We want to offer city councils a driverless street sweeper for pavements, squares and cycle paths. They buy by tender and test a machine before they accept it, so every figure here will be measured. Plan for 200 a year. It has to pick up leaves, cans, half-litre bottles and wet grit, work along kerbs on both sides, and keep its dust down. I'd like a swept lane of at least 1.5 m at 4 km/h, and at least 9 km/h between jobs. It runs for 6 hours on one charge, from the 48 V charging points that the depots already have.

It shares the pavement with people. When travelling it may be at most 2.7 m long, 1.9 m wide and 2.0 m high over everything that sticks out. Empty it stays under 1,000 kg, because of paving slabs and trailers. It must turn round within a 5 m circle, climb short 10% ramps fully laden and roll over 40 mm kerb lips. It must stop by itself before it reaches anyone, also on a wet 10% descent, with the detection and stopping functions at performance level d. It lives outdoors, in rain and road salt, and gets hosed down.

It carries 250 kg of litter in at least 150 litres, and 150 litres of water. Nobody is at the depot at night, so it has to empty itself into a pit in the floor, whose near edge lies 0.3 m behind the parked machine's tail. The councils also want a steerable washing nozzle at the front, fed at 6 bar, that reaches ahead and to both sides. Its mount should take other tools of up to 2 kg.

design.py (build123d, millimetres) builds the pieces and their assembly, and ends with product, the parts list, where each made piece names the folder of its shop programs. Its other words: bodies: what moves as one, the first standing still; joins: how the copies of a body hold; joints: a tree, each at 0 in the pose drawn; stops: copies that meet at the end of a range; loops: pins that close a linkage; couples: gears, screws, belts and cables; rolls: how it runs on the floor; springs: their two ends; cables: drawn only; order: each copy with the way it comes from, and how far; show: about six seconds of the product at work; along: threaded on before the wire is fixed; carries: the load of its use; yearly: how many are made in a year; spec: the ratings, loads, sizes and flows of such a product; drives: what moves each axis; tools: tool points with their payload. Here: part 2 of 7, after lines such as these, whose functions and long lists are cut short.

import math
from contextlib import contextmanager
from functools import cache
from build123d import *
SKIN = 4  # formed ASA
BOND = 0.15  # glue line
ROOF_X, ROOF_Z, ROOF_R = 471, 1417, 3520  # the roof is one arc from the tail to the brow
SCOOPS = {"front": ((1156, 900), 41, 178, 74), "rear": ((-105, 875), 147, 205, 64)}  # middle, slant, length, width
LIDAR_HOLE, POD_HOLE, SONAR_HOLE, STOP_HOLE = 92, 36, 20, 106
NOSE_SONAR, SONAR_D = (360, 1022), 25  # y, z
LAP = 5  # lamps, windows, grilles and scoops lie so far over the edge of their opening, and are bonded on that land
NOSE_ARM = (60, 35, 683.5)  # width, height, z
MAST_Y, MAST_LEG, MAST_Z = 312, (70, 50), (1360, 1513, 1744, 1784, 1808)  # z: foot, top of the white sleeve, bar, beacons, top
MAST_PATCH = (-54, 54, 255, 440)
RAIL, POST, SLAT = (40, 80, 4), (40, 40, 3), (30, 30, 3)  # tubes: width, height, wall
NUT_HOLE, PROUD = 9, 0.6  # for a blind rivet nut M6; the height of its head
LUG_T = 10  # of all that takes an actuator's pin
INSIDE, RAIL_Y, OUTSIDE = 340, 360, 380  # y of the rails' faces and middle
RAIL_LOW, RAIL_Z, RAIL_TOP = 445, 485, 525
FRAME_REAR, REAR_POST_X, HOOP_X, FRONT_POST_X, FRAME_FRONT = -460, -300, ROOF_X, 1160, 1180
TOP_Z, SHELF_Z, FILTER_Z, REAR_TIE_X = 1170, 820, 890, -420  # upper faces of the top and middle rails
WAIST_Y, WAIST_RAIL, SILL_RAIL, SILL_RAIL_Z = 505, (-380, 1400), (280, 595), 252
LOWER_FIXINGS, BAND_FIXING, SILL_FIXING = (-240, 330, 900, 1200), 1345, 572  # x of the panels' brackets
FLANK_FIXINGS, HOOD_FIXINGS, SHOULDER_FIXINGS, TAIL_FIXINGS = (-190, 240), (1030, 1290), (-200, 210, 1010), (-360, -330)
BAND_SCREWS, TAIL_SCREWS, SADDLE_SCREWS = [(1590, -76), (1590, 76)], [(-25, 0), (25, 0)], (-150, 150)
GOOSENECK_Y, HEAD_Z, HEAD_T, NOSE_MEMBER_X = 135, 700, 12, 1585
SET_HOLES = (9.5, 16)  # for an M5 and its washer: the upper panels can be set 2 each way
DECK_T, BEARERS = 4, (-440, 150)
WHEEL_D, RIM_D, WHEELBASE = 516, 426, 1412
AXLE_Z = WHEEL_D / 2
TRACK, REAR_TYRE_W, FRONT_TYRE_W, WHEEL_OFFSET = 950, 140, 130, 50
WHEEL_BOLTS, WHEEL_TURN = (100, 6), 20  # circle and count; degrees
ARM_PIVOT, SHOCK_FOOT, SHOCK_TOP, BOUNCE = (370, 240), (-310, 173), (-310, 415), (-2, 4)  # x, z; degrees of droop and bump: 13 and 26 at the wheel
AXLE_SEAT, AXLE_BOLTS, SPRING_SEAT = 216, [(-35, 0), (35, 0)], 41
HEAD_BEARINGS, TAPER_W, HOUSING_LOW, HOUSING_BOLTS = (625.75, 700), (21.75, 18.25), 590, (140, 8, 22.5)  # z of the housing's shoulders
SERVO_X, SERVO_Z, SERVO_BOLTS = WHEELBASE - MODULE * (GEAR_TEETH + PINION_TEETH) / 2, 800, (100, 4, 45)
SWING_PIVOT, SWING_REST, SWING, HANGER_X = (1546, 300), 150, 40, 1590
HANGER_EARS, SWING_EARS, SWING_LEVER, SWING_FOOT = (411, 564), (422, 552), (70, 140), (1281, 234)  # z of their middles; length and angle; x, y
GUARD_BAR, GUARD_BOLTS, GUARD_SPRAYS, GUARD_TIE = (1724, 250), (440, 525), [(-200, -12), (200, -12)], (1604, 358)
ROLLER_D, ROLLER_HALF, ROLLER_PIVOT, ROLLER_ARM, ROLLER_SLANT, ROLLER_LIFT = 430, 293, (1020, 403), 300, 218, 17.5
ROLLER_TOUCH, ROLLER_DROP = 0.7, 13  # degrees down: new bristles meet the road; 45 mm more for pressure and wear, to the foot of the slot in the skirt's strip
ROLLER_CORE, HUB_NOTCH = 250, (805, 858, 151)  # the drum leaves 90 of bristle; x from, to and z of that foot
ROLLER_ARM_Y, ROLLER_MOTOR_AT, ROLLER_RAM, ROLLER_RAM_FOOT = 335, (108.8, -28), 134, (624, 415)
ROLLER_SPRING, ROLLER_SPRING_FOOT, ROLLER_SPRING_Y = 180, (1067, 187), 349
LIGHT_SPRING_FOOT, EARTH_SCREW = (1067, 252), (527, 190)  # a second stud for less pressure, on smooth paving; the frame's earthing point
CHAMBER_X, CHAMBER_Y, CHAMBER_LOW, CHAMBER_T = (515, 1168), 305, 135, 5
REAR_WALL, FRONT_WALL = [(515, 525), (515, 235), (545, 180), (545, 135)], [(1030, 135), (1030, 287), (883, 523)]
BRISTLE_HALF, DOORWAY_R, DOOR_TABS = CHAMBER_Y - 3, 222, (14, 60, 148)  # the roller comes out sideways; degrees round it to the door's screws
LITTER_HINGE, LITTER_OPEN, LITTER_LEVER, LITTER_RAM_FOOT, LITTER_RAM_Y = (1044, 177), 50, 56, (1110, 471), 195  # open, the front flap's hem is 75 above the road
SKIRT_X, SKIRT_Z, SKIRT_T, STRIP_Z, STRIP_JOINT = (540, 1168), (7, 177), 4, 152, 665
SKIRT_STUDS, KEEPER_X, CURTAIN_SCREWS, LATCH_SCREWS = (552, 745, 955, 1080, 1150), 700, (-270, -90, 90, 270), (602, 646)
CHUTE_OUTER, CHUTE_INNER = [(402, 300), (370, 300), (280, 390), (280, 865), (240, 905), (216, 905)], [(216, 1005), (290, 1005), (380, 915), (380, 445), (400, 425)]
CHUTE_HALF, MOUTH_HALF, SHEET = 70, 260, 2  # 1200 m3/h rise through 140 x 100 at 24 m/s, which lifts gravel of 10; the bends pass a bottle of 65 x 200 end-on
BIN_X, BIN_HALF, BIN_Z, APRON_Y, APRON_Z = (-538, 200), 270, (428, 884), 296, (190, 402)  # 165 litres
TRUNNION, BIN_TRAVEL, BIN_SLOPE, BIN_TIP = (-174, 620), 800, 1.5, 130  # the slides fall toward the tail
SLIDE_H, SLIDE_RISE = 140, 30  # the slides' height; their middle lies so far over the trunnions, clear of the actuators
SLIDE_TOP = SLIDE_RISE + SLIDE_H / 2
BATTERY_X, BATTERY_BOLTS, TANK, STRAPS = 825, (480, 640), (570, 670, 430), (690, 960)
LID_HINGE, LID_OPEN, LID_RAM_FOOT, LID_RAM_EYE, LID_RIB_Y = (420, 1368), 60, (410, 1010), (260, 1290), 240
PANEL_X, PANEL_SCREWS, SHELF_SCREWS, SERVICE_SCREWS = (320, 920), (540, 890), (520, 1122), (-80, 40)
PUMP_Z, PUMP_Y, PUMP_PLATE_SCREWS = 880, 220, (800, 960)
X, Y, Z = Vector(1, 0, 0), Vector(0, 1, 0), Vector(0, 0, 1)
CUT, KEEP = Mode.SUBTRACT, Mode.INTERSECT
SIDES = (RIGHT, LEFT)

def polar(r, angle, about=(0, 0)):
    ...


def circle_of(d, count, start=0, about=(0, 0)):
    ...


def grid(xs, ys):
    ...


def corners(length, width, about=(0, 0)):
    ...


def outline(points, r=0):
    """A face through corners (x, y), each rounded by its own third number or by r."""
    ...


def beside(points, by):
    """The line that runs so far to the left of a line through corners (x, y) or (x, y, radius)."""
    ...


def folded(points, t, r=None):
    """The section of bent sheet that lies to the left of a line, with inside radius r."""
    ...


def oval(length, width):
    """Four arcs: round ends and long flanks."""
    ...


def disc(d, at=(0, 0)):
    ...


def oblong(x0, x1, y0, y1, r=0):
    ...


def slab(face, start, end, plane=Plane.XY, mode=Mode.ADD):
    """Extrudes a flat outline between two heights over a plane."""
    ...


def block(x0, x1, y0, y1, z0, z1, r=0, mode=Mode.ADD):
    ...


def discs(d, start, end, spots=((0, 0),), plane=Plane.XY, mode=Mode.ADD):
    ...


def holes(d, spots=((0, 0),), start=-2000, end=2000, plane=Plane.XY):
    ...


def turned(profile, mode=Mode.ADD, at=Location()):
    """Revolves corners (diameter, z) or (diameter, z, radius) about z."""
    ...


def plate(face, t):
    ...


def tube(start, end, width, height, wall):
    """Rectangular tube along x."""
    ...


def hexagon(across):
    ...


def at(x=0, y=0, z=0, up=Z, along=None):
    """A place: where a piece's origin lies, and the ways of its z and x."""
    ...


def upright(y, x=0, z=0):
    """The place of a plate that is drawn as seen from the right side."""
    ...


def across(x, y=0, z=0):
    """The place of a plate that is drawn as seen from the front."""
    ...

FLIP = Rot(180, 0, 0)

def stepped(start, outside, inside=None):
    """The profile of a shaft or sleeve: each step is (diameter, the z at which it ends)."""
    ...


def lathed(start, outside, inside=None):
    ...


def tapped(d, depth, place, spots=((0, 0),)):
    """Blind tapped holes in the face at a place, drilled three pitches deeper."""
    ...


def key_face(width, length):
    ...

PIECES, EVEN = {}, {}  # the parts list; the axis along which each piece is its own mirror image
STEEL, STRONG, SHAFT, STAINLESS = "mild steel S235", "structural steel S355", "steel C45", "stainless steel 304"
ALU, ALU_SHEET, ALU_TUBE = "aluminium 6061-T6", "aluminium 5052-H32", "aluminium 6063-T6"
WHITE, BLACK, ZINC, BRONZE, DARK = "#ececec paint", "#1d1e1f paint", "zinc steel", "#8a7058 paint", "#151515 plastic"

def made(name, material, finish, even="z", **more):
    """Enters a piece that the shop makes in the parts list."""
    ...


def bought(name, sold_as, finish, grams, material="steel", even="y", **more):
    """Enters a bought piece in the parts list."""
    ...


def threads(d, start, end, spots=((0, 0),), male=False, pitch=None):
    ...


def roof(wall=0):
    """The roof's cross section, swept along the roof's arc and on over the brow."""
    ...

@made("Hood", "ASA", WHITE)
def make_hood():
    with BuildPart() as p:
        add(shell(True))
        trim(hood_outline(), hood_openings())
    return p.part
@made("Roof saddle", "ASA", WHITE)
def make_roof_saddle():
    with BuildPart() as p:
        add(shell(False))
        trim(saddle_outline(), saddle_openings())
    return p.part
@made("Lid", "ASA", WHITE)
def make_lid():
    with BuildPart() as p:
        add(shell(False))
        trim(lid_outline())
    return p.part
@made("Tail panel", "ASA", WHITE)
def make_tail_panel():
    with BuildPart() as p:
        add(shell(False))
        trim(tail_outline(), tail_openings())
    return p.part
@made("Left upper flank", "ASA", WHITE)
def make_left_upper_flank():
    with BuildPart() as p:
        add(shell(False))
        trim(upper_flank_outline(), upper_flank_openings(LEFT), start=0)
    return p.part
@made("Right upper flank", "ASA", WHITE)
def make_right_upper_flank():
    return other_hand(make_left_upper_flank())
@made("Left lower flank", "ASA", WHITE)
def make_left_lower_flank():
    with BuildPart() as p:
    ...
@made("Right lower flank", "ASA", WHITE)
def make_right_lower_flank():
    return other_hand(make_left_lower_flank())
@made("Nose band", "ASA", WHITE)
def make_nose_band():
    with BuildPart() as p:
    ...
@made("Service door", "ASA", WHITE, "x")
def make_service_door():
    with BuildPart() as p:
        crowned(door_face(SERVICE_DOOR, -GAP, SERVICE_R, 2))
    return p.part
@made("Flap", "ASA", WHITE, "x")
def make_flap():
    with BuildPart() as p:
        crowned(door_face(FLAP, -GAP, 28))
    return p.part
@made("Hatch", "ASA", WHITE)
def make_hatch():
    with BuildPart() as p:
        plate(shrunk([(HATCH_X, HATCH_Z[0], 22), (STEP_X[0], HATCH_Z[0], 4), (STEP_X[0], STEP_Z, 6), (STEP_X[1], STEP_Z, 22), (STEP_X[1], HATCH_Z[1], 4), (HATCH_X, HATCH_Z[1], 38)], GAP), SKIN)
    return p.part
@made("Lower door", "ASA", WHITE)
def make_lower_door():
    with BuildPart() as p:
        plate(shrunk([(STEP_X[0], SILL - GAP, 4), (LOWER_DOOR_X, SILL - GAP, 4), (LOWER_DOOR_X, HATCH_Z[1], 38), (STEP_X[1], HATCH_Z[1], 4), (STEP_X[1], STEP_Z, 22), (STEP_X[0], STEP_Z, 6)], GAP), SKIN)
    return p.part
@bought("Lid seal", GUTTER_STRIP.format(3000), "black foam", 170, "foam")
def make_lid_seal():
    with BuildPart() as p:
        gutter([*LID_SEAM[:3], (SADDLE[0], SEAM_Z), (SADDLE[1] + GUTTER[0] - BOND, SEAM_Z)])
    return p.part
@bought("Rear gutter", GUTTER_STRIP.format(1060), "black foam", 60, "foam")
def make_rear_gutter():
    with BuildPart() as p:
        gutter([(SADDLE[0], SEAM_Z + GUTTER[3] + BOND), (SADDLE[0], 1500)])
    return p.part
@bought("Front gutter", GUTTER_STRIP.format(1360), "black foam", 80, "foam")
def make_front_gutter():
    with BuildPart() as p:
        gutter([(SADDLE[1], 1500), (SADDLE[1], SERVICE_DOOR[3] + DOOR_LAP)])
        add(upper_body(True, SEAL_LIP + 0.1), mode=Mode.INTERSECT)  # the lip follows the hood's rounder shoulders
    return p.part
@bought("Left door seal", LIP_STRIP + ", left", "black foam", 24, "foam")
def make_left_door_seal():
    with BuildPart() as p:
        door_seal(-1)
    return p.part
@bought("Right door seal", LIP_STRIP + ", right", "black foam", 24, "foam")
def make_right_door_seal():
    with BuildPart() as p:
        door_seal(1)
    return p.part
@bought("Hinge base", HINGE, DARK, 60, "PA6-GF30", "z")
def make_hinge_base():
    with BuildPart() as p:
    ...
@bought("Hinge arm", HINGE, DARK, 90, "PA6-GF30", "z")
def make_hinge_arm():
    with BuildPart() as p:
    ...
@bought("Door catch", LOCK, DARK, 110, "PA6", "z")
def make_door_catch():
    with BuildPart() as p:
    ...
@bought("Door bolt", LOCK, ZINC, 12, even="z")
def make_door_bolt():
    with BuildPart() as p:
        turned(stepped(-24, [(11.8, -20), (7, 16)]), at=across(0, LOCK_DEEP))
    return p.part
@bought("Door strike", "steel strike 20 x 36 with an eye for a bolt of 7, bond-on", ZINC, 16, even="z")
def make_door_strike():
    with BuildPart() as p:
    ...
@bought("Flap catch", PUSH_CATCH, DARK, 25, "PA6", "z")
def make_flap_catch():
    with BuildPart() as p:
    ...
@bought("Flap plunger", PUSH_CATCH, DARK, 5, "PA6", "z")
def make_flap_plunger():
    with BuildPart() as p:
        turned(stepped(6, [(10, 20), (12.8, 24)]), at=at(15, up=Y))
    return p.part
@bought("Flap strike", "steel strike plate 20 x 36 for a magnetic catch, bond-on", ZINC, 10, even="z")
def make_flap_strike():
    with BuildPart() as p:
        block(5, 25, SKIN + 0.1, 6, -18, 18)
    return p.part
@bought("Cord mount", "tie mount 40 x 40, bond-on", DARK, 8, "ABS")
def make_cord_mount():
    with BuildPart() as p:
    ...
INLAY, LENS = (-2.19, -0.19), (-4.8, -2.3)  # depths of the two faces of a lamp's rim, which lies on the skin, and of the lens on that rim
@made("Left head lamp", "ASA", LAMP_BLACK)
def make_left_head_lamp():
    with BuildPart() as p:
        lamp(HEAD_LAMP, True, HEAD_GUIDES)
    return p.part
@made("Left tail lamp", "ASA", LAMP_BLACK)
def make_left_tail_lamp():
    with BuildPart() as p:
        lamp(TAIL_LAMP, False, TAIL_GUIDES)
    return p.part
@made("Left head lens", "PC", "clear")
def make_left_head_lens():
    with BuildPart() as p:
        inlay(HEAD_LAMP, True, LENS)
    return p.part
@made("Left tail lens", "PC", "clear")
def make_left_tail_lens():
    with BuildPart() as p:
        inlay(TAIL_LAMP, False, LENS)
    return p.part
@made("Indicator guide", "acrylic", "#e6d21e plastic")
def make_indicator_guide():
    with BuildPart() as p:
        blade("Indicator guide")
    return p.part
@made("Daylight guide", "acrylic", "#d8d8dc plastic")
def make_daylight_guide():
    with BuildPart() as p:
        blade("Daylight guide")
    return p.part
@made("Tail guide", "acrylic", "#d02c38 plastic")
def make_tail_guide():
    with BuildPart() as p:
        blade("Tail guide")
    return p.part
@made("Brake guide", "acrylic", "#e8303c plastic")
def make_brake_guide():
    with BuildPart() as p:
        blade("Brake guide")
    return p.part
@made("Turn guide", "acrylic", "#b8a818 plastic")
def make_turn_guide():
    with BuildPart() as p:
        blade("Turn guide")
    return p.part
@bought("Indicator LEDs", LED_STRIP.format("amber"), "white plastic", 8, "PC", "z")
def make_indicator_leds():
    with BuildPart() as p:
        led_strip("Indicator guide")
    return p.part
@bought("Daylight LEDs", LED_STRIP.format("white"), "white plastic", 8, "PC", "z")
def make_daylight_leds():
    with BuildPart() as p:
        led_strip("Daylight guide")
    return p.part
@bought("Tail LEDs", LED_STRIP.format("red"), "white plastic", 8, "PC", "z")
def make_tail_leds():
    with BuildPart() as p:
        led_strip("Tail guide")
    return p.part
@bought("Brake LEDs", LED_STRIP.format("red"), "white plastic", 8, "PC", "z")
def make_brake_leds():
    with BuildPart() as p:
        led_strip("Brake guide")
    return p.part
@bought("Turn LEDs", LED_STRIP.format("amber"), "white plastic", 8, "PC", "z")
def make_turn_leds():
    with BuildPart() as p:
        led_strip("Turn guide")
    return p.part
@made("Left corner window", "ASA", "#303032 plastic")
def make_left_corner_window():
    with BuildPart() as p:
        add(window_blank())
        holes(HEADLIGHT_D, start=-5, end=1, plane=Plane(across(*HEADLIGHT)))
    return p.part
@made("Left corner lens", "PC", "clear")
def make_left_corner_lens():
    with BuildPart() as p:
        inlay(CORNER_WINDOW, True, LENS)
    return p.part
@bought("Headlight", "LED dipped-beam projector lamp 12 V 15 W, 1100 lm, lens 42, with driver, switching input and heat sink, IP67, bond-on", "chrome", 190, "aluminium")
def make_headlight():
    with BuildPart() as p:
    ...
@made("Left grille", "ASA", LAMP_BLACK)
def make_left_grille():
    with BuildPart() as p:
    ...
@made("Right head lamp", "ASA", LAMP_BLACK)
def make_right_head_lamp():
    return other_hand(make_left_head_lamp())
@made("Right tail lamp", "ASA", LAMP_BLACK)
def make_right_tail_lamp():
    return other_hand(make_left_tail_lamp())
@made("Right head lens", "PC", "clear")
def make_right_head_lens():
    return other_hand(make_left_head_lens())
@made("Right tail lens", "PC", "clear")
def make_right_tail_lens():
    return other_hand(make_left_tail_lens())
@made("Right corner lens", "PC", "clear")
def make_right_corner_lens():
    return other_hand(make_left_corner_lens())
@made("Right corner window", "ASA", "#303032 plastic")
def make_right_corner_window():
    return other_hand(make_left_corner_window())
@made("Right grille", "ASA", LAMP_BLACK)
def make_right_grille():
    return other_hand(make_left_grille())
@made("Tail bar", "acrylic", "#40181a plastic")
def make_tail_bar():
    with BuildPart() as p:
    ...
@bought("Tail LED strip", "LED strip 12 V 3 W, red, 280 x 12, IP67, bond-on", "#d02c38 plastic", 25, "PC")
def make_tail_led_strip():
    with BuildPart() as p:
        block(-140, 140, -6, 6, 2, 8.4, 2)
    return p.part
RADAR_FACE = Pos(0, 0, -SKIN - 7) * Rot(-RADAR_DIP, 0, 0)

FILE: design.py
@made("Radar seat", "PA12", DARK, "x")
def make_radar_seat():
    with BuildPart() as p:
        turned(stepped(-8, [(52, 20)], [(46 + 2 * BOND, 0), (40, 20)]), at=RADAR_FACE)
        block(-40, 40, -40, 40, -SKIN - 0.1, 30, mode=CUT)
    return p.part


@bought("Safety radar", "safety radar sensor 12 V 2 W, 46 round, range 9 m, beam 120 x 40 degrees, two fields, PL d, IP67", DARK, 60, "PBT-GF30")
@bought("Corner radar", "short-range radar sensor 12 V 2 W, 46 round, CAN", DARK, 60, "PBT-GF30")
def make_corner_radar():
    with BuildPart() as p:
        turned([(0, 0), (46, 0), (46, -16), (14, -16), (14, -22), (0, -22)])
    return p.part


@bought("Charge light", "LED light bar 12 V 1 W, green, 84 x 10", "#8cc63f plastic", 15, "PC")
def make_charge_light():
    with BuildPart() as p:
        block(BOND - 5, 5 - BOND, BOND - 42, 42 - BOND, -12, 1.5, 4.5)
    return p.part


@bought("Sill lamp", "LED work lamp 12 V 6 W, two lenses, 128 x 32, flush, IP67", "#f6f6f6 plastic", 120, "PC")
def make_sill_lamp():
    with BuildPart() as p:
        block(-64, 64, -16, 16, 0, 3, 3)
        block(-62, 62, -11, 11, 2, 3, 1, CUT)
        block(BOND - 61, 61 - BOND, BOND - 13, 13 - BOND, -26, 0, 4)
        for x in (-29, 29):
            turned([(0, 1), (20, 1), (20, 6, 4), (0, 6)], at=Pos(x, 0))
    return p.part


LIDAR_SCREWS, LIDAR_DEEP, CUP_WALL = [(-28, 0), (28, 0)], 40, 2.5


@made("Lidar bezel", "ASA", WHITE, "y")
def make_lidar_bezel():
    with BuildPart() as p:
        floor, spigot = -LIDAR_DEEP - CUP_WALL, LIDAR_HOLE - 2 * BOND
        turned([(20, floor), (85.5, floor, 2), (spigot - 3, -4), (spigot, -2), (spigot + 0.1, 0.3), (101.9, 0.3), (102, 1.5), (88, 4), (84, 4), (80.4, -LIDAR_DEEP), (20.1, -LIDAR_DEEP)])
        holes(4.5, LIDAR_SCREWS)
    return p.part


@bought("Dome lidar", "hemispherical lidar 12 V 8 W, 80 round, Ethernet", "#0c0c0c plastic", 420, "aluminium", threads=threads(4, -LIDAR_DEEP, 10 - LIDAR_DEEP, LIDAR_SCREWS))
def make_dome_lidar():
    with BuildPart() as p:
        turned([(0, -LIDAR_DEEP - 8), (16, -LIDAR_DEEP - 8), (16, -LIDAR_DEEP), (80, -LIDAR_DEEP), (80, 2), (76, 2), (76, 40, 37.5), (0, 40)])
        holes(4, LIDAR_SCREWS, -LIDAR_DEEP, 10 - LIDAR_DEEP)
    return p.part


POD_EYE = Pos(0, 8, 12) * Rot(-25, 0, 0)  # the camera looks down


@made("Camera pod", "PA12", WHITE, "x")
def make_camera_pod():
    with BuildPart() as p:
        turned([(0, 0.3), (60, 0.3), (42, 14, 16), (0, 14)])
        slab(oval(62, 53), 0, 20, mode=KEEP)
        discs(POD_HOLE - 2 * BOND, -8, 1)
        holes(20 + 2 * BOND, start=-40, end=20, plane=Plane(POD_EYE))
    return p.part


@bought("Camera", "fisheye camera 12 V 1.5 W, 20 round, GMSL, IP69K", "#0c0c0c plastic", 25, "aluminium")
def make_camera():
    with BuildPart() as p:
        turned([(0, -24), (20, -24), (20, 0), (15, 0), (10, 3, 5), (0, 3)])
    return p.part


@bought("Nose sonar", "ultrasonic sensor 12 V, 24 round, white, IP67", "#ececec plastic", 20, "PBT-GF30")
def make_nose_sonar():
    with BuildPart() as p:
        turned([(0, -24), (SONAR_HOLE - 0.2, -24), (SONAR_HOLE - 0.2, 0.25), (SONAR_D, 0.25), (22, 3), (0, 3)])
    return p.part


@bought("Sonar", "ultrasonic sensor 12 V, 24 round, with a rear flange of 46, IP67, bond-on", "#0c0c0c plastic", 24, "PBT-GF30")
def make_sonar():
    with BuildPart() as p:
        turned([*stepped(-24, [(20, -SKIN - 2), (46, -SKIN - 0.1), (SONAR_D, 0)])[:-2], (22, 3), (0, 3), (0, -24)])
    return p.part


SCOOP_DEEP, SCOOP_WALL = 18, 2.5


def scoop_eye(length):
    """The camera at a scoop's upper end, which looks down along the trough."""
    return Pos(length / 2 - (62 if length < 200 else 46), 0) * Rot(0, -62, 0)


def scoop_form(length, width, wall=0):
    """All that lies under a scoop's outside, or so far under it: a trough, and a blister for the camera."""
    along, cross = (((size / 2 - 4) ** 2 + SCOOP_DEEP**2) / (2 * SCOOP_DEEP) for size in (length, width))
    trough = at(0, 0, along - SCOOP_DEEP, Y, Z) * Solid.make_torus(along - cross, cross + wall)
    eye = Plane(scoop_eye(length))
    blister = Solid.revolve(Plane.XZ * outline([(0, -30), (24 - wall, -30), (17 - wall, 16 - wall, 13 - wall), (0, 16 - wall)]), 360, Axis.Z)
    blister = (Pos(eye.origin.X + 11, 0) * blister).split(eye.offset(-wall), Keep.BOTTOM)
    return (Solid.make_box(400, 200, 80, Plane((-200, -100, -80 - wall))) - trough) + blister


def scoop_blank(length, width):
    with BuildPart() as blank:
        add(scoop_form(length, width) - scoop_form(length, width, SCOOP_WALL))
        slab(oval(length + 2 * LAP, width + 2 * LAP), -40, 40, mode=KEEP)
    return blank.part


def scoop(length, width):
    add(scoop_blank(length, width))
    holes(20 + 2 * BOND, start=-5, end=14, plane=Plane(scoop_eye(length)))


@made("Front scoop", "ASA", WHITE, "y")
def make_front_scoop():
    with BuildPart() as p:
        scoop(*SCOOPS["front"][2:])
    return p.part


@made("Rear scoop", "ASA", WHITE, "y")
def make_rear_scoop():
    with BuildPart() as p:
        scoop(*SCOOPS["rear"][2:])
    return p.part


STOP_DEEP = 40  # the stop button lies flush in a cup


@made("Stop cup", "ASA", "yellow plastic")
def make_stop_cup():
    with BuildPart() as p:
        floor, rim = -STOP_DEEP - CUP_WALL, STOP_HOLE - 1
        turned([(22.4, -STOP_DEEP), (22.3, floor), (90, floor, 3), (rim, -SKIN), (rim + 0.15, BOND), (117.9, BOND), (118, 1.5), (113, 2.6), (rim - 5, 2.6), (rim - 5.2, -SKIN), (85.5, -STOP_DEEP, 1)])
    return p.part


STOP = "emergency stop button 22 mm, 40 mm head, twist release, 2 NC"


@bought("Stop button", STOP, "red plastic", 56, "PA6", threads=threads(22, -13, -0.5, male=True, pitch=1.5))
def make_stop_button():
    with BuildPart() as p:
        turned([(0, -47), (20, -47), (20, -13), (22, -13), (22, 0), (29.5, 0), (29.5, 11), (20, 11), (20, 20), (40, 20), (40, 39, 8), (0, 39)])
    return p.part


@bought("Panel nut", "panel nut M22 x 1.5", "grey plastic", 4, "PA6", threads=threads(22, 0, 6, pitch=1.5))
def make_panel_nut():
    with BuildPart() as p:
        slab(hexagon(27), 0, 6)
        holes(22)
    return p.part


# ---------------------------------------------------------------- Sensor arch
MAST_SCREWS, MAST_HALF = [(0, -11), (0, 11)], MAST_Y + MAST_LEG[1] / 2
BEACON_Y, ANTENNA_Y, MAST_CABLE_Z, CABLE_HOLE = MAST_HALF - 60, 150, MAST_Z[0] + 27, 20


SLEEVE_WALL, SLEEVE_GAP = 2, 1  # the gap takes the tube's scatter, its coat and the glue
MAST_SLEEVE = [size + 2 * (SLEEVE_WALL + SLEEVE_GAP) for size in MAST_LEG]


@made("Mast patch", "ASA", WHITE, "x")
def make_mast_patch():
    with BuildPart() as p:
        x0, x1, y0, y1 = MAST_PATCH
        a, b = (size / 2 + 0.5 for size in MAST_SLEEVE)
        block(x0 + BOND, x1 - BOND, y0 + BOND, y1 - BOND, MAST_Z[0], MAST_Z[1], 25)
        add(Pos(-ROOF_X, 0) * roof(INLAY[0] - 0.5), mode=KEEP)
        add(Pos(-ROOF_X, 0) * roof(INLAY[1]), mode=CUT)
        block(-a, a, MAST_Y - b, MAST_Y + b, MAST_Z[0], MAST_Z[1], 4, CUT)
    return p.part


@made("Mast sleeve", "PA12", WHITE, "y")
def make_mast_sleeve():
    with BuildPart() as p:
        tube(MAST_Z[0] + 40, MAST_Z[1], *MAST_SLEEVE[::-1], SLEEVE_WALL)
        long, short = (size + 2 * (BOND + 1.2) for size in MAST_LEG)
        discs(2.4, MAST_Z[0] + 40, MAST_Z[1] - 8, corners(short, 44) + corners(24, long), Plane.YZ)  # crush ribs
    return p.part


@made("Mast leg", ALU_TUBE, "#666768 paint", "y")
def make_mast_leg():
    with BuildPart() as p:
        tube(MAST_Z[0] + 12, MAST_Z[2], MAST_LEG[1], MAST_LEG[0], 3)
        holes(CABLE_HOLE, [(MAST_CABLE_Z, 0)], 0)
    return p.part


@made("Mast sole", ALU, "#666768 paint")
def make_mast_sole():
    with BuildPart() as p:
        plate(oblong(-MAST_LEG[0] / 2, MAST_LEG[0] / 2, -MAST_LEG[1] / 2, MAST_LEG[1] / 2, 4), 12)
        holes(8, MAST_SCREWS)
    return p.part


@made("Mast bar", ALU_TUBE, "#111111 paint")
def make_mast_bar():
    with BuildPart() as p:
        tube(-MAST_HALF, MAST_HALF, MAST_LEG[0], 40, 3)
        holes(20, grid((-MAST_Y, MAST_Y), [0]), -30, 0)
        holes(12, grid((-BEACON_Y, -ANTENNA_Y, ANTENNA_Y, BEACON_Y), [0]), 0)
        holes(12, [(0, 6)], 0, plane=Plane.XZ)
    return p.part


def tube_plug(width, height, wall):
    a, b = width / 2 - wall, height / 2 - wall
    block(-width / 2, width / 2, -height / 2, height / 2, 0, 3, wall + 1)
    block(-a, a, -b, b, -12, 0, 1)
    block(2 - a, a - 2, 2 - b, b - 2, -12, 0, mode=CUT)


@bought("Tube plug", "ribbed tube plug 70 x 40", DARK, 14, "LDPE")
def make_tube_plug():
    with BuildPart() as p:
        tube_plug(MAST_LEG[0], 40, 3)
    return p.part


BEACON = "LED beacon 12 V 8 W, 120 x 66, clear cover, bond-on"


@bought("Beacon cover", BEACON, "clear", 50, "PC")
def make_beacon_cover():
    with BuildPart() as p:
        block(-33, 33, -60, 60, 0, MAST_Z[4] - MAST_Z[3], 6)
        chamfer(p.edges().group_by(Axis.Z)[-1], 4)
        block(-29, 29, -56, 56, 0, 20, 3, CUT)
    return p.part


@bought("Beacon lamp", BEACON, "#38b4c4 plastic", 60, "PC")
def make_beacon_lamp():
    with BuildPart() as p:
        block(-29, 29, -56, 56, 0, 2, 3)
        block(-17, 17, -52, 52, 2, 12, 2)
        block(-7, 7, -48, 48, 12, 18, 2)
    return p.part


@bought("Antenna", "GNSS patch antenna, 60 round, bond-on", DARK, 90, "ABS")
def make_antenna():
    with BuildPart() as p:
        turned([(0, 0), (58, 0), (58, 16, 8), (0, 16)])
    return p.part


@bought("Mast camera", "dome camera 12 V 3 W, 50 round, GMSL, bond-on", "#0c0c0c plastic", 90, "PC")
def make_mast_camera():
    with BuildPart() as p:
        turned([(0, 0), (50, 0), (50, 29, 24), (0, 29)])
    return p.part


# ---------------------------------------------------------------- Standard parts
CAP, BUTTON, BOLT, NUT, SHOULDER, BUSH, WASHER, KEY = "Cap screw", "Button screw", "Hex bolt", "Lock nut", "Shoulder screw", "Flanged bush", "End washer", "Parallel key"
CAP_HEADS = {3: (5.5, 2.5), 4: (7, 3), 5: (8.5, 4), 6: (10, 5), 8: (13, 6)}  # ISO 4762: head, socket
BUTTON_HEADS = {4: (7.6, 2.2, 2.5), 5: (9.5, 2.75, 3), 6: (10.5, 3.3, 4)}  # ISO 7380: head, height, socket
HEXAGONS = {5: (8, 3.5, 4.7, 6.2), 6: (10, 4, 5.2, 7), 8: (13, 5.3, 6.8, 9.2), 10: (16, 6.4, 8.4, 11.4), 12: (18, 7.5, 10.8, 14.4)}  # across flats, bolt head, nut, nut with its collar
SHOULDERS = {10: (8, 13, 16, 7, 5), 16: (12, 18, 24, 11, 8)}  # ISO 7379: thread, its length, head, its height, socket
BUSHES = {10: (12, 18, 0.9), 16: (18, 24, 0.9), 40: (44, 52, 1.9)}  # seat, flange, its thickness
WASHERS = {5: (20, 2), 6: (20, 3), 8: (30, 3)}  # outside, thickness


def shank(d, length):
    turned([(0, 0), (d, 0), (d, 0.6 - length), (d - 1.2, -length), (0, -length)])


@cache
def make_cap_screw(d, length):
    with BuildPart() as p:
        head, socket = CAP_HEADS[d]
        shank(d, length)
        discs(head, 0, d)
        slab(hexagon(socket), 0.45 * d, d, mode=CUT)
    return p.part


@cache
def make_button_screw(d, length):
    with BuildPart() as p:
        head, height, socket = BUTTON_HEADS[d]
        shank(d, length)
        turned([(0, 0), (head, 0), (head, 0.4), (0.82 * head, 0.62 * height), (0.5 * head, height), (0, height)])
        slab(hexagon(socket), 0.4 * height, height, mode=CUT)
    return p.part


@cache
def make_hex_bolt(d, length):
    with BuildPart() as p:
        shank(d, length)
        slab(hexagon(HEXAGONS[d][0]), 0, HEXAGONS[d][1])
    return p.part


@cache
def make_lock_nut(d):
    with BuildPart() as p:
        flats, _, nut, collar = HEXAGONS[d]
        slab(hexagon(flats), 0, nut)
        discs(0.9 * flats, nut, collar)
        holes(d)
    return p.part


@cache
def make_shoulder_screw(d, length):
    with BuildPart() as p:
        thread, tail, head, height, socket = SHOULDERS[d]
        shank(thread, tail)
        lathed(0, [(d - 0.04, length), (head, length + height)])
        slab(hexagon(socket), length + 0.4 * height, length + height, mode=CUT)
    return p.part


@cache
def make_flanged_bush(d, length):
    with BuildPart() as p:
        seat, flange, t = BUSHES[d]
        turned(stepped(t - length, [(seat, 0), (flange, t)], [(d + 0.05, t)]))
    return p.part


@cache
def make_end_washer(d):
    with BuildPart() as p:
        discs(WASHERS[d][0], 0, WASHERS[d][1])
        holes(d + 0.4)
    return p.part


@cache
def make_parallel_key(width, height, length):
    with BuildPart() as p:
        slab(key_face(width, length), 0, height)
    return p.part


def standard(kind, d, length=None):
    """Enters a standard part in the parts list, and gives its name."""
    name = f"{kind} {'' if kind in (SHOULDER, BUSH, KEY) else 'M'}{d}" + (f"x{length}" if length else "")
    if kind == SHOULDER:
        thread, tail = SHOULDERS[d][:2]
        entry = {"bought": f"shoulder screw {d} x {length}, M{thread}, ISO 7379, 12.9", "material": "alloy steel 12.9", "finish": ZINC if d == 10 else "blackened steel", "threads": threads(thread, 0, -tail, male=True)}
    elif kind == BUSH:
        entry = {"bought": f"flanged plain bush {d} x {BUSHES[d][0]} x {length}, flange {BUSHES[d][1]}, plastic", "material": "filled pa6 with solid lubricant", "finish": "dark grey plastic"}
    elif kind == WASHER:
        entry = {"bought": f"large washer {d}.4 x {WASHERS[d][0]} x {WASHERS[d][1]}", "material": "steel", "finish": ZINC}
    elif kind == KEY:
        entry = {"bought": f"parallel key DIN6885 A {d}x{length}, steel C45", "material": SHAFT, "finish": "bright steel"}
    else:
        entry = {"bought": {CAP: "ISO4762", BUTTON: "ISO7380", BOLT: "ISO4017", NUT: "ISO7040"}[kind] + name[len(kind):], "finish": "blackened steel" if kind == BOLT else ZINC}
    PIECES[name], EVEN[name] = entry, "y"
    return name


RIVET_NUT_DEEP = 11.2  # behind the face, once it is set


@bought("Rivet nut", "blind rivet nut M6, reduced head, sheet 0.5-3, steel", ZINC, 3.4, threads=threads(6, 6.5 - RIVET_NUT_DEEP, -RIVET_NUT_DEEP), set=True)
def make_rivet_nut():
    with BuildPart() as p:
        turned(stepped(-RIVET_NUT_DEEP, [(NUT_HOLE, -4.6), (12, -3), (NUT_HOLE, 0), (9.9, PROUD)], [(6, 6.5 - RIVET_NUT_DEEP), (7.2, PROUD)]))
    return p.part


@bought("Weld nut", "square weld nut M8, DIN 928", BLACK, 8, threads=threads(8, 0, 6.5))
def make_weld_nut():
    with BuildPart() as p:
        block(-7, 7, -7, 7, 0, 6.5)
        holes(8)
    return p.part


HARD_WASHER = 1.6


@bought("Hard washer", "flat washer 8.4 x 16 x 1.6, 300 HV", ZINC, 2)
def make_hard_washer():
    with BuildPart() as p:
        discs(16, 0, HARD_WASHER)
        holes(8.4)
    return p.part


def grommet(hole, wall, bore):
    turned(stepped(-wall - 2, [(hole + 2, -wall), (hole, 0), (hole + 4, 2)], [(bore, 2)]))


@bought("Grommet", "rubber grommet for a hole of 20 in a wall of 4", "black rubber", 3, "rubber EPDM")
def make_grommet():
    with BuildPart() as p:
        grommet(CABLE_HOLE, 4, 17)
    return p.part

@bought("Mast grommet", "rubber grommet for a hole of 20 in a wall of 3", "black rubber", 3, "rubber EPDM")
def make_mast_grommet():
    with BuildPart() as p:
        grommet(CABLE_HOLE, 3, 15)
    return p.part


@bought("Lead seal", "sealing rubber grommet for a cable of 6 and a hole of 12 in a wall of 5", "black rubber", 2, "rubber EPDM")
def make_lead_seal():
    with BuildPart() as p:
        grommet(12, 5, 6)
    return p.part


BALL_BEARING, BEARING_W = "sealed ball bearing 6205-2RS C3, 25 x 52 x 15", 15


@bought("Bearing outer ring", BALL_BEARING, "ground steel", 85, "bearing steel 100Cr6")
def make_bearing_outer_ring():
    with BuildPart() as p:
        turned(stepped(0, [(52, BEARING_W)], [(34.2, 3.5), (46.1, BEARING_W - 3.5), (34.2, BEARING_W)]))
    return p.part


@bought("Bearing inner ring", BALL_BEARING, "ground steel", 45, "bearing steel 100Cr6")
def make_bearing_inner_ring():
    with BuildPart() as p:
        turned(stepped(0, [(33.6, 3.55), (46, BEARING_W - 3.55), (33.6, BEARING_W)], [(25, BEARING_W)]))  # with the balls as a rib
    return p.part


RAM = "electric linear actuator 24 V 3 A, {} N, {} mm/s, stroke {}, retracted {}, slotted rod end, self-locking, end switches and absolute position output (PWM), IP66"
SHORT_RAM, LONG_RAM, BIN_RAM_LENGTH, EYE_W = 240, 305, 1010, 39.6  # retracted, from pin to pin; the eyes' width
LIFT_RAM, SWING_RAM, LID_RAM = RAM.format(1500, 6, 100, SHORT_RAM), RAM.format(750, 12, 50, SHORT_RAM), RAM.format(500, 16, 200, LONG_RAM)
# Each of these works one way only: weight or a spring keeps the pin at one end of the rod's slot, and the load can give way along it.
FLOAT_SLOT, FOLD_SLOT, LID_SLOT = 25, 50, 40  # a brush can ride up 85 and the roller 65, an arm folds back 40 degrees, the lid stays 12 degrees behind


def ram_case(retracted):
    discs(22, -EYE_W / 2, EYE_W / 2)
    block(0, 18, -8, 8, -EYE_W / 2, EYE_W / 2)
    block(18, 52, -18, 62, -19, 19, 8)  # gearing
    discs(32, 50, retracted - 22, plane=Plane.YZ)
    discs(36, 40, 150, [(42, 0)], Plane.YZ)  # motor
    holes(20.1, start=56, plane=Plane.YZ)
    holes(10.02)


def ram_rod(retracted, slot):
    plate(outline([(-11, -11, 4), (slot + 9, -8.5, 8), (slot + 9, 8.5, 8), (-11, 11, 4)]), EYE_W)
    discs(20, 56 - retracted, 0, plane=Plane.YZ)
    slab(Pos(slot / 2, 0) * key_face(10.02, slot + 10.02), -EYE_W, EYE_W, mode=CUT)


@bought("Flap actuator case", SWING_RAM, DARK, 900, "aluminium", "z")
@bought("Swing actuator case", SWING_RAM, DARK, 900, "aluminium", "z")
@bought("Actuator case", LIFT_RAM, DARK, 900, "aluminium", "z")
def make_actuator_case():
    with BuildPart() as p:
        ram_case(SHORT_RAM)
    return p.part


@bought("Flap actuator rod", SWING_RAM, "stainless steel", 240, even="z")
@bought("Actuator rod", LIFT_RAM, "stainless steel", 240, even="z")
def make_actuator_rod():
    with BuildPart() as p:
        ram_rod(SHORT_RAM, FLOAT_SLOT)
    return p.part


@bought("Swing actuator rod", SWING_RAM, "stainless steel", 270, even="z")
def make_swing_actuator_rod():
    with BuildPart() as p:
        ram_rod(SHORT_RAM, FOLD_SLOT)
    return p.part


@bought("Lid actuator case", LID_RAM, DARK, 1100, "aluminium", "z")
def make_lid_actuator_case():
    with BuildPart() as p:
        ram_case(LONG_RAM)
    return p.part


@bought("Lid actuator rod", LID_RAM, "stainless steel", 280, even="z")
def make_lid_actuator_rod():
    with BuildPart() as p:
        ram_rod(LONG_RAM, LID_SLOT)
    return p.part


# The pair draws the bin out, pulls it home and holds it there: pulling away laden on a ramp loads each with 650 N.
BIN_RAM = f"electric linear actuator 24 V 3 A, 500 N, holds 2500 N, 20 mm/s, stroke {BIN_TRAVEL}, retracted {BIN_RAM_LENGTH}, self-locking, end switches and absolute position output (PWM), IP66"


@bought("Bin actuator case", BIN_RAM, DARK, 2100, "aluminium", "z")
def make_bin_actuator_case():
    with BuildPart() as p:
        ram_case(BIN_RAM_LENGTH)
    return p.part


@bought("Bin actuator rod", BIN_RAM, "stainless steel", 850, even="z")
def make_bin_actuator_rod():
    with BuildPart() as p:
        plate(oblong(-16, 11, -11, 11, 4), 19)
        discs(20, 56 - BIN_RAM_LENGTH, -11, plane=Plane.YZ)
        holes(10.02)
    return p.part


def coil(outer, wire, length):
    discs(outer, 0, length)
    holes(outer - 2 * wire)


# ---------------------------------------------------------------- Frame: one MIG weldment of tubes and laser-cut plate
def along_x(xs):
    return grid(xs, [0])


def inner_screws(d, head, xs):
    """The heads pass through a tube's lower wall, and clamp the upper one alone."""
    holes(d, along_x(xs), 0)
    holes(head, along_x(xs), end=0)


@made("Main rail", STEEL, BLACK)
def make_main_rail():
    with BuildPart() as p:
        tube(FRAME_REAR, FRAME_FRONT, *RAIL)
    return p.part


@made("Cross member", STEEL, BLACK)
def make_cross_member():
    with BuildPart() as p:
        tube(-INSIDE, INSIDE, *RAIL)
        holes(7, start=0, plane=Plane.XZ)  # vent
    return p.part


NOSE_BOLTS = (-41, 41)


@made("Nose member", STEEL, BLACK)
def make_nose_member():
    with BuildPart() as p:
        tube(-SWING_PIVOT[1] - 20, SWING_PIVOT[1] + 20, *RAIL)
        holes(CABLE_HOLE, [(0, NOSE_ARM[2] - HEAD_Z + RAIL[1] / 2)], plane=Plane.XZ)
    return p.part


@made("Nose pad", STRONG, BLACK)
def make_nose_pad():
    with BuildPart() as p:
        plate(oblong(-55, 55, -55, 16, 4), 10)
        holes(8, along_x(NOSE_BOLTS))
        holes(CABLE_HOLE)
    return p.part


@made("Hoop post", STEEL, BLACK)
def make_hoop_post():
    with BuildPart() as p:
        tube(RAIL_TOP, MAST_Z[0] - POST[1], *POST)
        holes(7, [(RAIL_TOP + 40, 0)])  # vent
    return p.part


@made("Post", STEEL, BLACK, "y")
def make_post():
    with BuildPart() as p:
        tube(RAIL_TOP, TOP_Z - POST[1], *POST)
        holes(NUT_HOLE, along_x(PUMP_PLATE_SCREWS), 0)
    return p.part


@made("Hoop bar", STEEL, BLACK)
def make_hoop_bar():
    with BuildPart() as p:
        tube(-OUTSIDE, OUTSIDE, *POST)
        inner_screws(9, 14, [side * MAST_Y + y for side in SIDES for _, y in MAST_SCREWS])
        holes(NUT_HOLE, along_x(SADDLE_SCREWS), 0, plane=Plane.XZ)
    return p.part


@made("Cross tie", STEEL, BLACK)
def make_cross_tie():
    with BuildPart() as p:
        tube(-INSIDE, INSIDE, *POST)
        holes(NUT_HOLE, TAIL_SCREWS, 0)
    return p.part


@made("Rear top rail", STEEL, BLACK, "y")
def make_rear_top_rail():
    with BuildPart() as p:
        tube(REAR_TIE_X - 20, HOOP_X - 20, *POST)
        inner_screws(*SET_HOLES, SHOULDER_FIXINGS[:2])
        holes(NUT_HOLE, along_x(SERVICE_SCREWS), 0)
    return p.part


@made("Front top rail", STEEL, BLACK, "y")
def make_front_top_rail():
    with BuildPart() as p:
        tube(HOOP_X + 20, FRAME_FRONT, *POST)
        inner_screws(*SET_HOLES, SHOULDER_FIXINGS[2:])
        holes(NUT_HOLE, along_x(STRAPS), 0)
        holes(NUT_HOLE, along_x(PANEL_SCREWS), plane=Plane.XZ)
    return p.part


@made("Shelf rail", STEEL, BLACK, "y")
def make_shelf_rail():
    with BuildPart() as p:
        tube(HOOP_X + 20, FRONT_POST_X - 20, *POST)
        holes(NUT_HOLE, along_x(SHELF_SCREWS), 0)
        holes(NUT_HOLE, along_x(PANEL_SCREWS), plane=Plane.XZ)
    return p.part


FILTER_SCREWS = (-440, 180)


@made("Filter rail", STEEL, BLACK, "y")
def make_filter_rail():
    with BuildPart() as p:
        tube(FRAME_REAR, HOOP_X + 20, *SLAT)
        holes(NUT_HOLE, along_x(FILTER_SCREWS), 0)
    return p.part


@made("Outrigger", STEEL, BLACK)
def make_outrigger():
    with BuildPart() as p:
        tube(OUTSIDE, WAIST_Y - 15, *SLAT)
        holes(7, [(OUTSIDE + 55, 0)])  # vent
    return p.part


@made("Waist rail", STEEL, BLACK, "y")
def make_waist_rail():
    with BuildPart() as p:
        tube(*WAIST_RAIL, *SLAT)
        holes(NUT_HOLE, along_x((*LOWER_FIXINGS, BAND_FIXING)), end=0)
        inner_screws(*SET_HOLES, FLANK_FIXINGS + HOOD_FIXINGS)
        holes(NUT_HOLE, along_x(TAIL_FIXINGS), 0)
    return p.part


@made("Sill stay", STEEL, BLACK)
def make_sill_stay():
    with BuildPart() as p:
        tube(CHAMBER_Y + CHAMBER_T, WAIST_Y - 15, *SLAT)
        holes(7, [(OUTSIDE, 0)])  # vent
    return p.part


@made("Sill rail", STEEL, BLACK, "y")
def make_sill_rail():
    with BuildPart() as p:
        tube(*SILL_RAIL, *SLAT)
        holes(NUT_HOLE, [(SILL_FIXING, 0)], 0)
    return p.part


@made("Deck", STEEL, BLACK)
def make_deck():
    with BuildPart() as p:
        plate(oblong(HOOP_X + 26, FRONT_POST_X - 26, -RAIL_Y, RAIL_Y, 6), DECK_T)
        holes(9, corners(*BATTERY_BOLTS, (BATTERY_X, 0)))
    return p.part


@made("Gooseneck", STRONG, BLACK)
def make_gooseneck():
    with BuildPart() as p:
        front = NOSE_MEMBER_X - 20
        plate(outline([(FRAME_FRONT, RAIL_LOW + 6), (1230, RAIL_LOW + 6, 30), (1350, 590, 120), (front, HEAD_Z - 74), (front, HEAD_Z), (1240, HEAD_Z, 20), (FRAME_FRONT, RAIL_TOP + 74)]), 10)
    return p.part


BRIDGE_BOLTS = grid((SERVO_X - 20, WHEELBASE + 20), (-118, 118))


@made("Head plate", STRONG, BLACK)
def make_head_plate():
    with BuildPart() as p:
        plate(oblong(1250, NOSE_MEMBER_X + 20, -155, 155, 8), HEAD_T)
        holes(112.3, [(WHEELBASE, 0)])
        holes(11, circle_of(*HOUSING_BOLTS, (WHEELBASE, 0)))
        holes(8, BRIDGE_BOLTS)
        holes(6, BAND_SCREWS)
    return p.part


@made("Hanger post", STEEL, BLACK, "y")
def make_hanger_post():
    with BuildPart() as p:
        block(HANGER_EARS[0] - 11, HEAD_Z - RAIL[1], -15, 15, -15, 15)
        holes(10, along_x(GUARD_BOLTS), plane=Plane.XZ)
    return p.part


@made("Hanger ear", STRONG, BLACK)
def make_hanger_ear():
    with BuildPart() as p:
        plate(disc(88), 10)
        block(HANGER_X - 15 - SWING_PIVOT[0], 60, -15.1, 15.1, -9, 9, mode=CUT)
        holes(16.05)
    return p.part


def lug(length, foot):
    """A lug with a reamed eye at the origin, whose foot lies at x = length."""
    plate(outline([(length, -foot / 2), (length, foot / 2), (-14, 14, 12), (-14, -14, 12)]), LUG_T)
    holes(10)


@made("Swing lug", STRONG, BLACK)
def make_swing_lug():
    with BuildPart() as p:
        lug(SWING_FOOT[0] - FRAME_FRONT, 80)
    return p.part


@made("Roller lug", STRONG, BLACK)
def make_roller_lug():
    with BuildPart() as p:
        lug(90, 80)
    return p.part


@made("Lid actuator lug", STRONG, BLACK)
def make_lid_actuator_lug():
    with BuildPart() as p:
        lug(HOOP_X - 20 - LID_RAM_FOOT[0], 32)
    return p.part


@made("Lid hinge lug", STRONG, BLACK)
def make_lid_hinge_lug():
    with BuildPart() as p:
        (x, z), foot = LID_HINGE, HOOP_X - 20
        plate(outline([(foot, MAST_Z[0] - 36), (foot, MAST_Z[0] - 4), (x + 8, z + 14, 10), (x - 14, z + 14, 12), (x - 14, z - 12, 10)]), 10)
        holes(8, [LID_HINGE])
    return p.part


PIVOT_POST_W = 37  # with its bushes' flanges, 1.2 less than the welded arm's gap


@made("Pivot post", STEEL, BLACK)
def make_pivot_post():
    with BuildPart() as p:
        block(-28, RAIL_LOW - ARM_PIVOT[1], -25, 25, -PIVOT_POST_W / 2, PIVOT_POST_W / 2)
        holes(18)
    return p.part


@made("Damper lug", STRONG, BLACK)
def make_damper_lug():
    with BuildPart() as p:
        plate(outline([(-22, -22, 20), (22, -22, 20), (40, 90), (-40, 90)]), 10)
        holes(16)
    return p.part


@made("Bin bearer", STEEL, BLACK)
def make_bin_bearer():
    with BuildPart() as p:
        half = [(INSIDE - 20, 350, 10), (OUTSIDE - 6, RAIL_LOW - 20, 10), (OUTSIDE - 6, RAIL_LOW), (BIN_HALF + 12, RAIL_LOW), (BIN_HALF + 12, APRON_Z[1], 4)]
        plate(outline(half + [(-p[0], *p[1:]) for p in half[::-1]]), 8)
    return p.part


RUNNER_T, SLIDE_T, SLIDE_SCREWS = 6, 32, along_x((-285, -195, 95, 435))
RUNNER_Y, STRAINER_AT, BRAKE_UNIT_AT = INSIDE - RUNNER_T, (415, 592), (372, 592)
SLIDE_PLACE = upright(RUNNER_Y, *TRUNNION) * Rot(0, 0, BIN_SLOPE)  # x runs along the slide from the trunnion, y up, z inward from the runner
BIN_RAM_EYE, BIN_RAM_Z = (-320, -60), SLIDE_T - 10.4
BIN_RAM_FOOT = (SLIDE_PLACE * Pos(BIN_RAM_EYE[0] + BIN_RAM_LENGTH, BIN_RAM_EYE[1], BIN_RAM_Z)).position
DRAG_FIXED, DRAG_Z, DRAG_SCREWS = 176, SLIDE_T / 2, grid((-19, -7), [26])  # the drag chain's fixed end lies in the middle of its moving end's travel
DRAG_PLACE = SLIDE_PLACE * at(DRAG_FIXED, SLIDE_TOP, DRAG_Z, Y, X)  # on the left slide's outer rail: x runs toward the loop, y outward, z up


def along_slide(x, y):
    return polar(x, BIN_SLOPE, polar(y, 90 + BIN_SLOPE, TRUNNION))


@made("Bin runner", STEEL, BLACK)
def make_bin_runner():
    with BuildPart() as p:
        rear, front, low, step = along_slide(-300, SLIDE_TOP), along_slide(476, SLIDE_TOP), RAIL_TOP - 17, 672  # a hose passes over the step
        ear = [along_slide(DRAG_FIXED + x, SLIDE_TOP + y) for x, y in ((4, 0), (4, 36), (-30, 36), (-30, 0))]  # for the drag chain
        plate(outline([rear, (rear[0], low), (HOOP_X, low), (HOOP_X, step), (front[0], step), front, *ear], 6), RUNNER_T)
        holes(4, [along_slide(DRAG_FIXED + x, SLIDE_TOP + y) for x, y in DRAG_SCREWS])
        holes(9, [along_slide(x, SLIDE_RISE) for x, _ in SLIDE_SCREWS])
        holes(5, STRAINER_SCREWS, plane=Plane(STRAINER_AT))
        holes(4, unit_screws("Brake unit"), plane=Plane(BRAKE_UNIT_AT))
    return p.part


BIN_STOP, BIN_SWITCH_Y, SWITCH_SCREWS = across(BIN_X[1], 0, RAIL_TOP + 3), -200, along_x((-10, 10))


@made("Bin stop", STEEL, BLACK)
def make_bin_stop():
    with BuildPart() as p:
        block(-RUNNER_Y, RUNNER_Y, -20, 20, 0, 6)
        holes(4, SWITCH_SCREWS, plane=Plane((BIN_SWITCH_Y, 0)))
    return p.part


@made("Bin actuator lug", STRONG, BLACK)
def make_bin_actuator_lug():
    with BuildPart() as p:
        lug(BIN_RAM_FOOT.Z - RAIL_TOP - DECK_T, 36)
    return p.part


DOCK, DOCK_SCREWS, APRON_SCREWS = (-445, 240), along_x((-45, 45)), grid((-240, 240), (220, 372))


@made("Tail apron", STEEL, BLACK)
def make_tail_apron():
    with BuildPart() as p:
        slab(folded([(-340, APRON_Y), (BIN_X[0], APRON_Y), (BIN_X[0], -APRON_Y), (-340, -APRON_Y)], 5), *APRON_Z)
        for notch in (oblong(-385, -300, 100, 237, 6), oblong(BEARERS[0] - 4.2, BEARERS[0] + 4.2, 350, 450)):
            slab(notch, -400, 400, Plane.XZ, CUT)
        holes(5, [(DOCK[0] + x, DOCK[1]) for x, _ in DOCK_SCREWS], plane=Plane.XZ)
        holes(5, APRON_SCREWS, plane=Plane.YZ)
    return p.part


DOCK_CONTACT = "sprung charging contact 60 V 100 A, one pole, with a pilot feeler"


@bought("Dock feeler", DOCK_CONTACT, "stainless steel", 6, "stainless steel", "z")
def make_dock_feeler():
    with BuildPart() as p:
        plate(folded([(4, -58), (4, -82), (28, -69)], 1.5), 10)
    return p.part


@bought("Dock contact", DOCK_CONTACT, DARK, 600, "PA6-GF30")
def make_dock_contact():
    with BuildPart() as p:
        block(-56, 56, -22, 22, 0, 7, 6)
        block(-28, 28, -58, 58, 0, 34, 16)
        discs(36, 34, 46)
        holes(5.5, DOCK_SCREWS)
    return p.part


# ---------------------------------------------------------------- Roller chamber and chute, welded into the frame
def on_roller_arm(r, lift=0):
    return polar(r, ROLLER_SLANT - lift, ROLLER_PIVOT)


ROLLER_AT, ROLLER_MOTOR = on_roller_arm(ROLLER_ARM), polar(*ROLLER_MOTOR_AT, ROLLER_PIVOT)
PIVOT_SCREWS, PIVOT_END, SHIM_T = (70, 3, 40), ROLLER_ARM_Y - 9, 1.5  # shims of 0 to 3 are picked to leave 0.6 of end play a side on the welded chamber


def roller_slot():
    """The hubs swing in it."""
    middle = (ROLLER_LIFT - ROLLER_DROP) / 2
    return Pos(*on_roller_arm(ROLLER_ARM - 5, middle)) * Rot(0, 0, ROLLER_SLANT - middle + 90) * oblong(-100, 100, -24, 24, 20)


def hub_notch(grow=0):
    x0, x1, z = HUB_NOTCH
    return outline([(x0 - 36 - grow, z + 34), (x0 - grow, z - grow, 8), (x1 + grow, z - grow, 8), (x1 + 16 * grow, z + 34)])


def doorway(gap=0):
    (x, z), r = ROLLER_AT, DOORWAY_R - gap
    return outline([(x - r, CHAMBER_LOW), (x + r, CHAMBER_LOW), (x + r, z + r, r), (x - r, z + r, r)])


DOOR_SCREWS = [polar(DOORWAY_R + 14, angle, ROLLER_AT) for angle in DOOR_TABS]


@made("Chamber side", STEEL, BLACK)
def make_chamber_side():
    with BuildPart() as p:
        rear, front = CHAMBER_X
        bay = [(front, 266, 8), (1038, 266, 58), (1038, 352, 40), (1068, 384, 40), (1068, 436, 30), (FRONT_POST_X - 20, 436)]  # for the roller's motor
        plate(outline([(rear, CHAMBER_LOW, 4), (front, CHAMBER_LOW, 4), *bay, (FRONT_POST_X - 20, RAIL_TOP), (rear, RAIL_TOP)]), CHAMBER_T)
        slab(doorway(), -9, 9, mode=CUT)
        holes(6, [*DOOR_SCREWS, EARTH_SCREW])
        holes(12, [LITTER_HINGE])
        holes(56.3, [ROLLER_PIVOT])
        holes(5, circle_of(*PIVOT_SCREWS, ROLLER_PIVOT) + grid(SKIRT_STUDS[:1] + SKIRT_STUDS[3:], [STRIP_Z]))
        holes(8.2, [ROLLER_SPRING_FOOT, LIGHT_SPRING_FOOT])
    return p.part


@made("Chamber door", STEEL, BLACK)
def make_chamber_door():
    with BuildPart() as p:
        plate(doorway(0.8), CHAMBER_T)
        slab(roller_slot(), -9, 9, mode=CUT)
        holes(5, grid(SKIRT_STUDS[1:3], [STRIP_Z]))
    return p.part


@made("Door tab", STEEL, BLACK)
def make_door_tab():
    with BuildPart() as p:
        plate(oblong(-44, 13, -13, 13, 6), 5)
        holes(6.6)
    return p.part


@made("Chamber back", STEEL, BLACK)
def make_chamber_back():
    with BuildPart() as p:
        plate(folded(REAR_WALL, CHAMBER_T), 2 * CHAMBER_Y)
        slab(oblong(CHUTE_OUTER[0][1] + 2, CHUTE_INNER[-1][1] - 2, 2 - MOUTH_HALF, MOUTH_HALF - 2, 6), 500, 530, Plane.YZ, CUT)
        holes(5, grid([STRIP_Z], CURTAIN_SCREWS), plane=Plane.YZ)
    return p.part


@made("Chamber front", STEEL, BLACK)
def make_chamber_front():
    with BuildPart() as p:
        plate(folded(FRONT_WALL, CHAMBER_T), 2 * CHAMBER_Y)
    return p.part


def clean_out(line):
    """The middle of a chute wall's first slope, outside: the lower one is reached from under the sill, the upper one through the lid."""
    (x0, z0), (x1, z1) = line[1:3]
    return at((x0 + x1) / 2, 0, (z0 + z1) / 2, (z0 - z1, 0, x1 - x0), Y) * Pos(0, 0, SHEET)


COVER_STUDS, COVER_T = along_x((-58, 58)), 3
MOUTH_EDGE = [(CHUTE_OUTER[0][0], CHUTE_HALF), (CHAMBER_X[0], MOUTH_HALF)]


def chute_wall(line):
    plate(folded(line, SHEET), 2 * CHUTE_HALF)
    slab(oblong(-49, 49, -44, 44, 12), -5, 5, Plane(clean_out(line)), CUT)


@made("Chute floor", STAINLESS, BLACK)
def make_chute_floor():
    with BuildPart() as p:
        chute_wall(CHUTE_OUTER)
    return p.part


@made("Chute roof", STAINLESS, BLACK)
def make_chute_roof():
    with BuildPart() as p:
        chute_wall(CHUTE_INNER)
    return p.part


@made("Chute side", STAINLESS, BLACK)
def make_chute_side():
    with BuildPart() as p:
        plate(outline(beside(CHUTE_OUTER, 7) + beside(CHUTE_INNER, 7)[:-1] + [(CHUTE_OUTER[0][0], CHUTE_INNER[-1][1] + 8)]), SHEET)
    return p.part


@made("Mouth plate", STAINLESS, BLACK)
def make_mouth_plate():
    with BuildPart() as p:
        plate(outline(MOUTH_EDGE + [(x, -y) for x, y in MOUTH_EDGE[::-1]]), SHEET)
    return p.part


@made("Mouth side", STAINLESS, BLACK)
def make_mouth_side():
    with BuildPart() as p:
        plate(oblong(1.7, round(math.dist(*MOUTH_EDGE)), CHUTE_OUTER[0][1] - 7, CHUTE_INNER[-1][1] + 7), SHEET)
    return p.part


@made("Chute cover", STAINLESS, "stainless steel")
def make_chute_cover():
    with BuildPart() as p:
        plate(oblong(2 - CHUTE_HALF, CHUTE_HALF - 2, -56, 56, 6), COVER_T)
        holes(6.6, COVER_STUDS)
    return p.part


@bought("Weld stud", "weld stud M6 x 16, stainless", "stainless steel", 4, "stainless steel", threads=threads(6, 0, -16, male=True))
def make_weld_stud():
    with BuildPart() as p:
        shank(6, 16)
    return p.part


@bought("Thumb nut", "knurled thumb nut M6, 20 x 10, self-locking, stainless", "stainless steel", 14, "stainless steel", threads=threads(6, 0, 10))
def make_thumb_nut():
    with BuildPart() as p:
        turned(stepped(0, [(12, 5), (20, 10)], [(6, 10)]))
    return p.part


# ---------------------------------------------------------------- Rear axle
TRANSAXLE = "transaxle with brushless motor 48 V 3 kW, 28:1 gears, differential, encoder, parking brake and hydraulic drum brakes, motor IP66"
BRAKE_PORT = (70, 90)  # the wheel cylinders' inlets, from the axle


@bought("Transaxle", TRANSAXLE, BLACK, 46000, "cast iron", threads=threads(12, AXLE_SEAT - AXLE_Z, AXLE_SEAT - AXLE_Z + 24, [(x, side * RAIL_Y) for side in SIDES for x, _ in AXLE_BOLTS]))
def make_transaxle():
    with BuildPart() as p:
        seat = AXLE_SEAT - AXLE_Z
        discs(70, -415, 415, plane=Plane.XZ)
        slab(outline([(100, -100, 95), (100, 100, 95), (-260, 85, 80), (-260, -85, 80)]), -60, 60, Plane.XZ)  # gear case
        discs(166, -250, -60, [(-170, 0)], Plane.XZ)  # motor
        discs(120, 60, 130, [(-170, 0)], Plane.XZ)  # parking brake
        for side in SIDES:
            block(-55, 55, side * RAIL_Y - 30, side * RAIL_Y + 30, seat, -seat, 6)
            discs(300, side * 411, side * 415, plane=Plane.XZ)  # back plate
            discs(24, side * 401, side * 411, [BRAKE_PORT], Plane.XZ)
            tapped(12, 24, Pos(0, side * RAIL_Y, seat) * FLIP, AXLE_BOLTS)
        for side in SIDES:
            holes(30.05, start=side * 340, end=side * 420, plane=Plane.XZ)
    return p.part


@bought("Brake drum", TRANSAXLE, BLACK, 7000, "cast iron", threads=threads(10, WHEEL_OFFSET, WHEEL_OFFSET - 20, circle_of(*WHEEL_BOLTS)))
def make_brake_drum():
    with BuildPart() as p:
        lathed(340.1 - TRACK / 2, [(30, 415.1 - TRACK / 2), (70, -52), (310, 28), (130, WHEEL_OFFSET), (59.9, WHEEL_OFFSET + 6)])
        tapped(10, 20, Pos(0, 0, WHEEL_OFFSET), circle_of(*WHEEL_BOLTS))
    return p.part


def tyre(width):
    a = width / 2
    turned([(RIM_D, 4 - a), (RIM_D + 24, -a), (WHEEL_D, -a, 22), (WHEEL_D, a, 22), (RIM_D + 24, a), (RIM_D, a - 4)])
    for z in (-28, 0, 28):
        turned(stepped(z - 3, [(WHEEL_D + 2, z + 3)], [(WHEEL_D - 12, z + 3)]), CUT)  # tread grooves


REAR_WHEEL, FRONT_WHEEL = "wheel 516 x 140, solid rubber tyre on a steel disc, PCD 100", "wheel 516 x 130, solid rubber tyre on a split rim, PCD 100"


@bought("Rear tyre", REAR_WHEEL, "#141414 rubber", 11000, "rubber")
def make_rear_tyre():
    with BuildPart() as p:
        tyre(REAR_TYRE_W)
        with PolarLocations(WHEEL_D / 2, 30), Locations((0, 0, -60), (0, 0, 60)):
            Box(22, 8, 40, mode=CUT)
    return p.part


@bought("Rear rim", REAR_WHEEL, "#262827 paint", 13000)
def make_rear_rim():
    with BuildPart() as p:
        z = WHEEL_OFFSET
        turned([(RIM_D, -66), (RIM_D, 66), (400, 66), (392, z), (272, z + 3), (266, z + 8), (0, z + 8), (0, z + 6.5), (60, z + 6.5), (60, z), (262, z), (268, z - 4), (414, z - 8), (414, -66)])
        discs(88, z + 8, z + 14)  # hub cover, scalloped for the bolts
        holes(32, circle_of(WHEEL_BOLTS[0] - 6, WHEEL_BOLTS[1]), z + 8)
        holes(11, circle_of(*WHEEL_BOLTS))
        holes(6, circle_of(216, 4, 8 + 2 * WHEEL_TURN))
        for k in range(8):
            slab(Rot(0, 0, 45 * k + 7) * outline([(140, -24), (190, -40), (190, 40), (140, 24)], 13), 20, 64, mode=CUT)
    return p.part


@made("Trailing arm cheek", STRONG, BLACK)
def make_trailing_arm_cheek():
    with BuildPart() as p:
        (x0, z0), (x1, z1), top = ARM_PIVOT, SHOCK_FOOT, AXLE_SEAT - 10
        plate(outline([(x0 + 26, z0 - 30, 4), (x0 + 26, z0 + 26, 20), (200, z0 + 26, 60), (90, top, 40), (-262, top, 10), (x1 + 30, z1 + 24, 10), (x1 - 26, z1 + 24, 22), (x1 - 26, z1 - 34, 28), (130, z1 - 34, 80), (235, z0 - 30, 60)]), 10)
        holes(16, [ARM_PIVOT, SHOCK_FOOT])
    return p.part
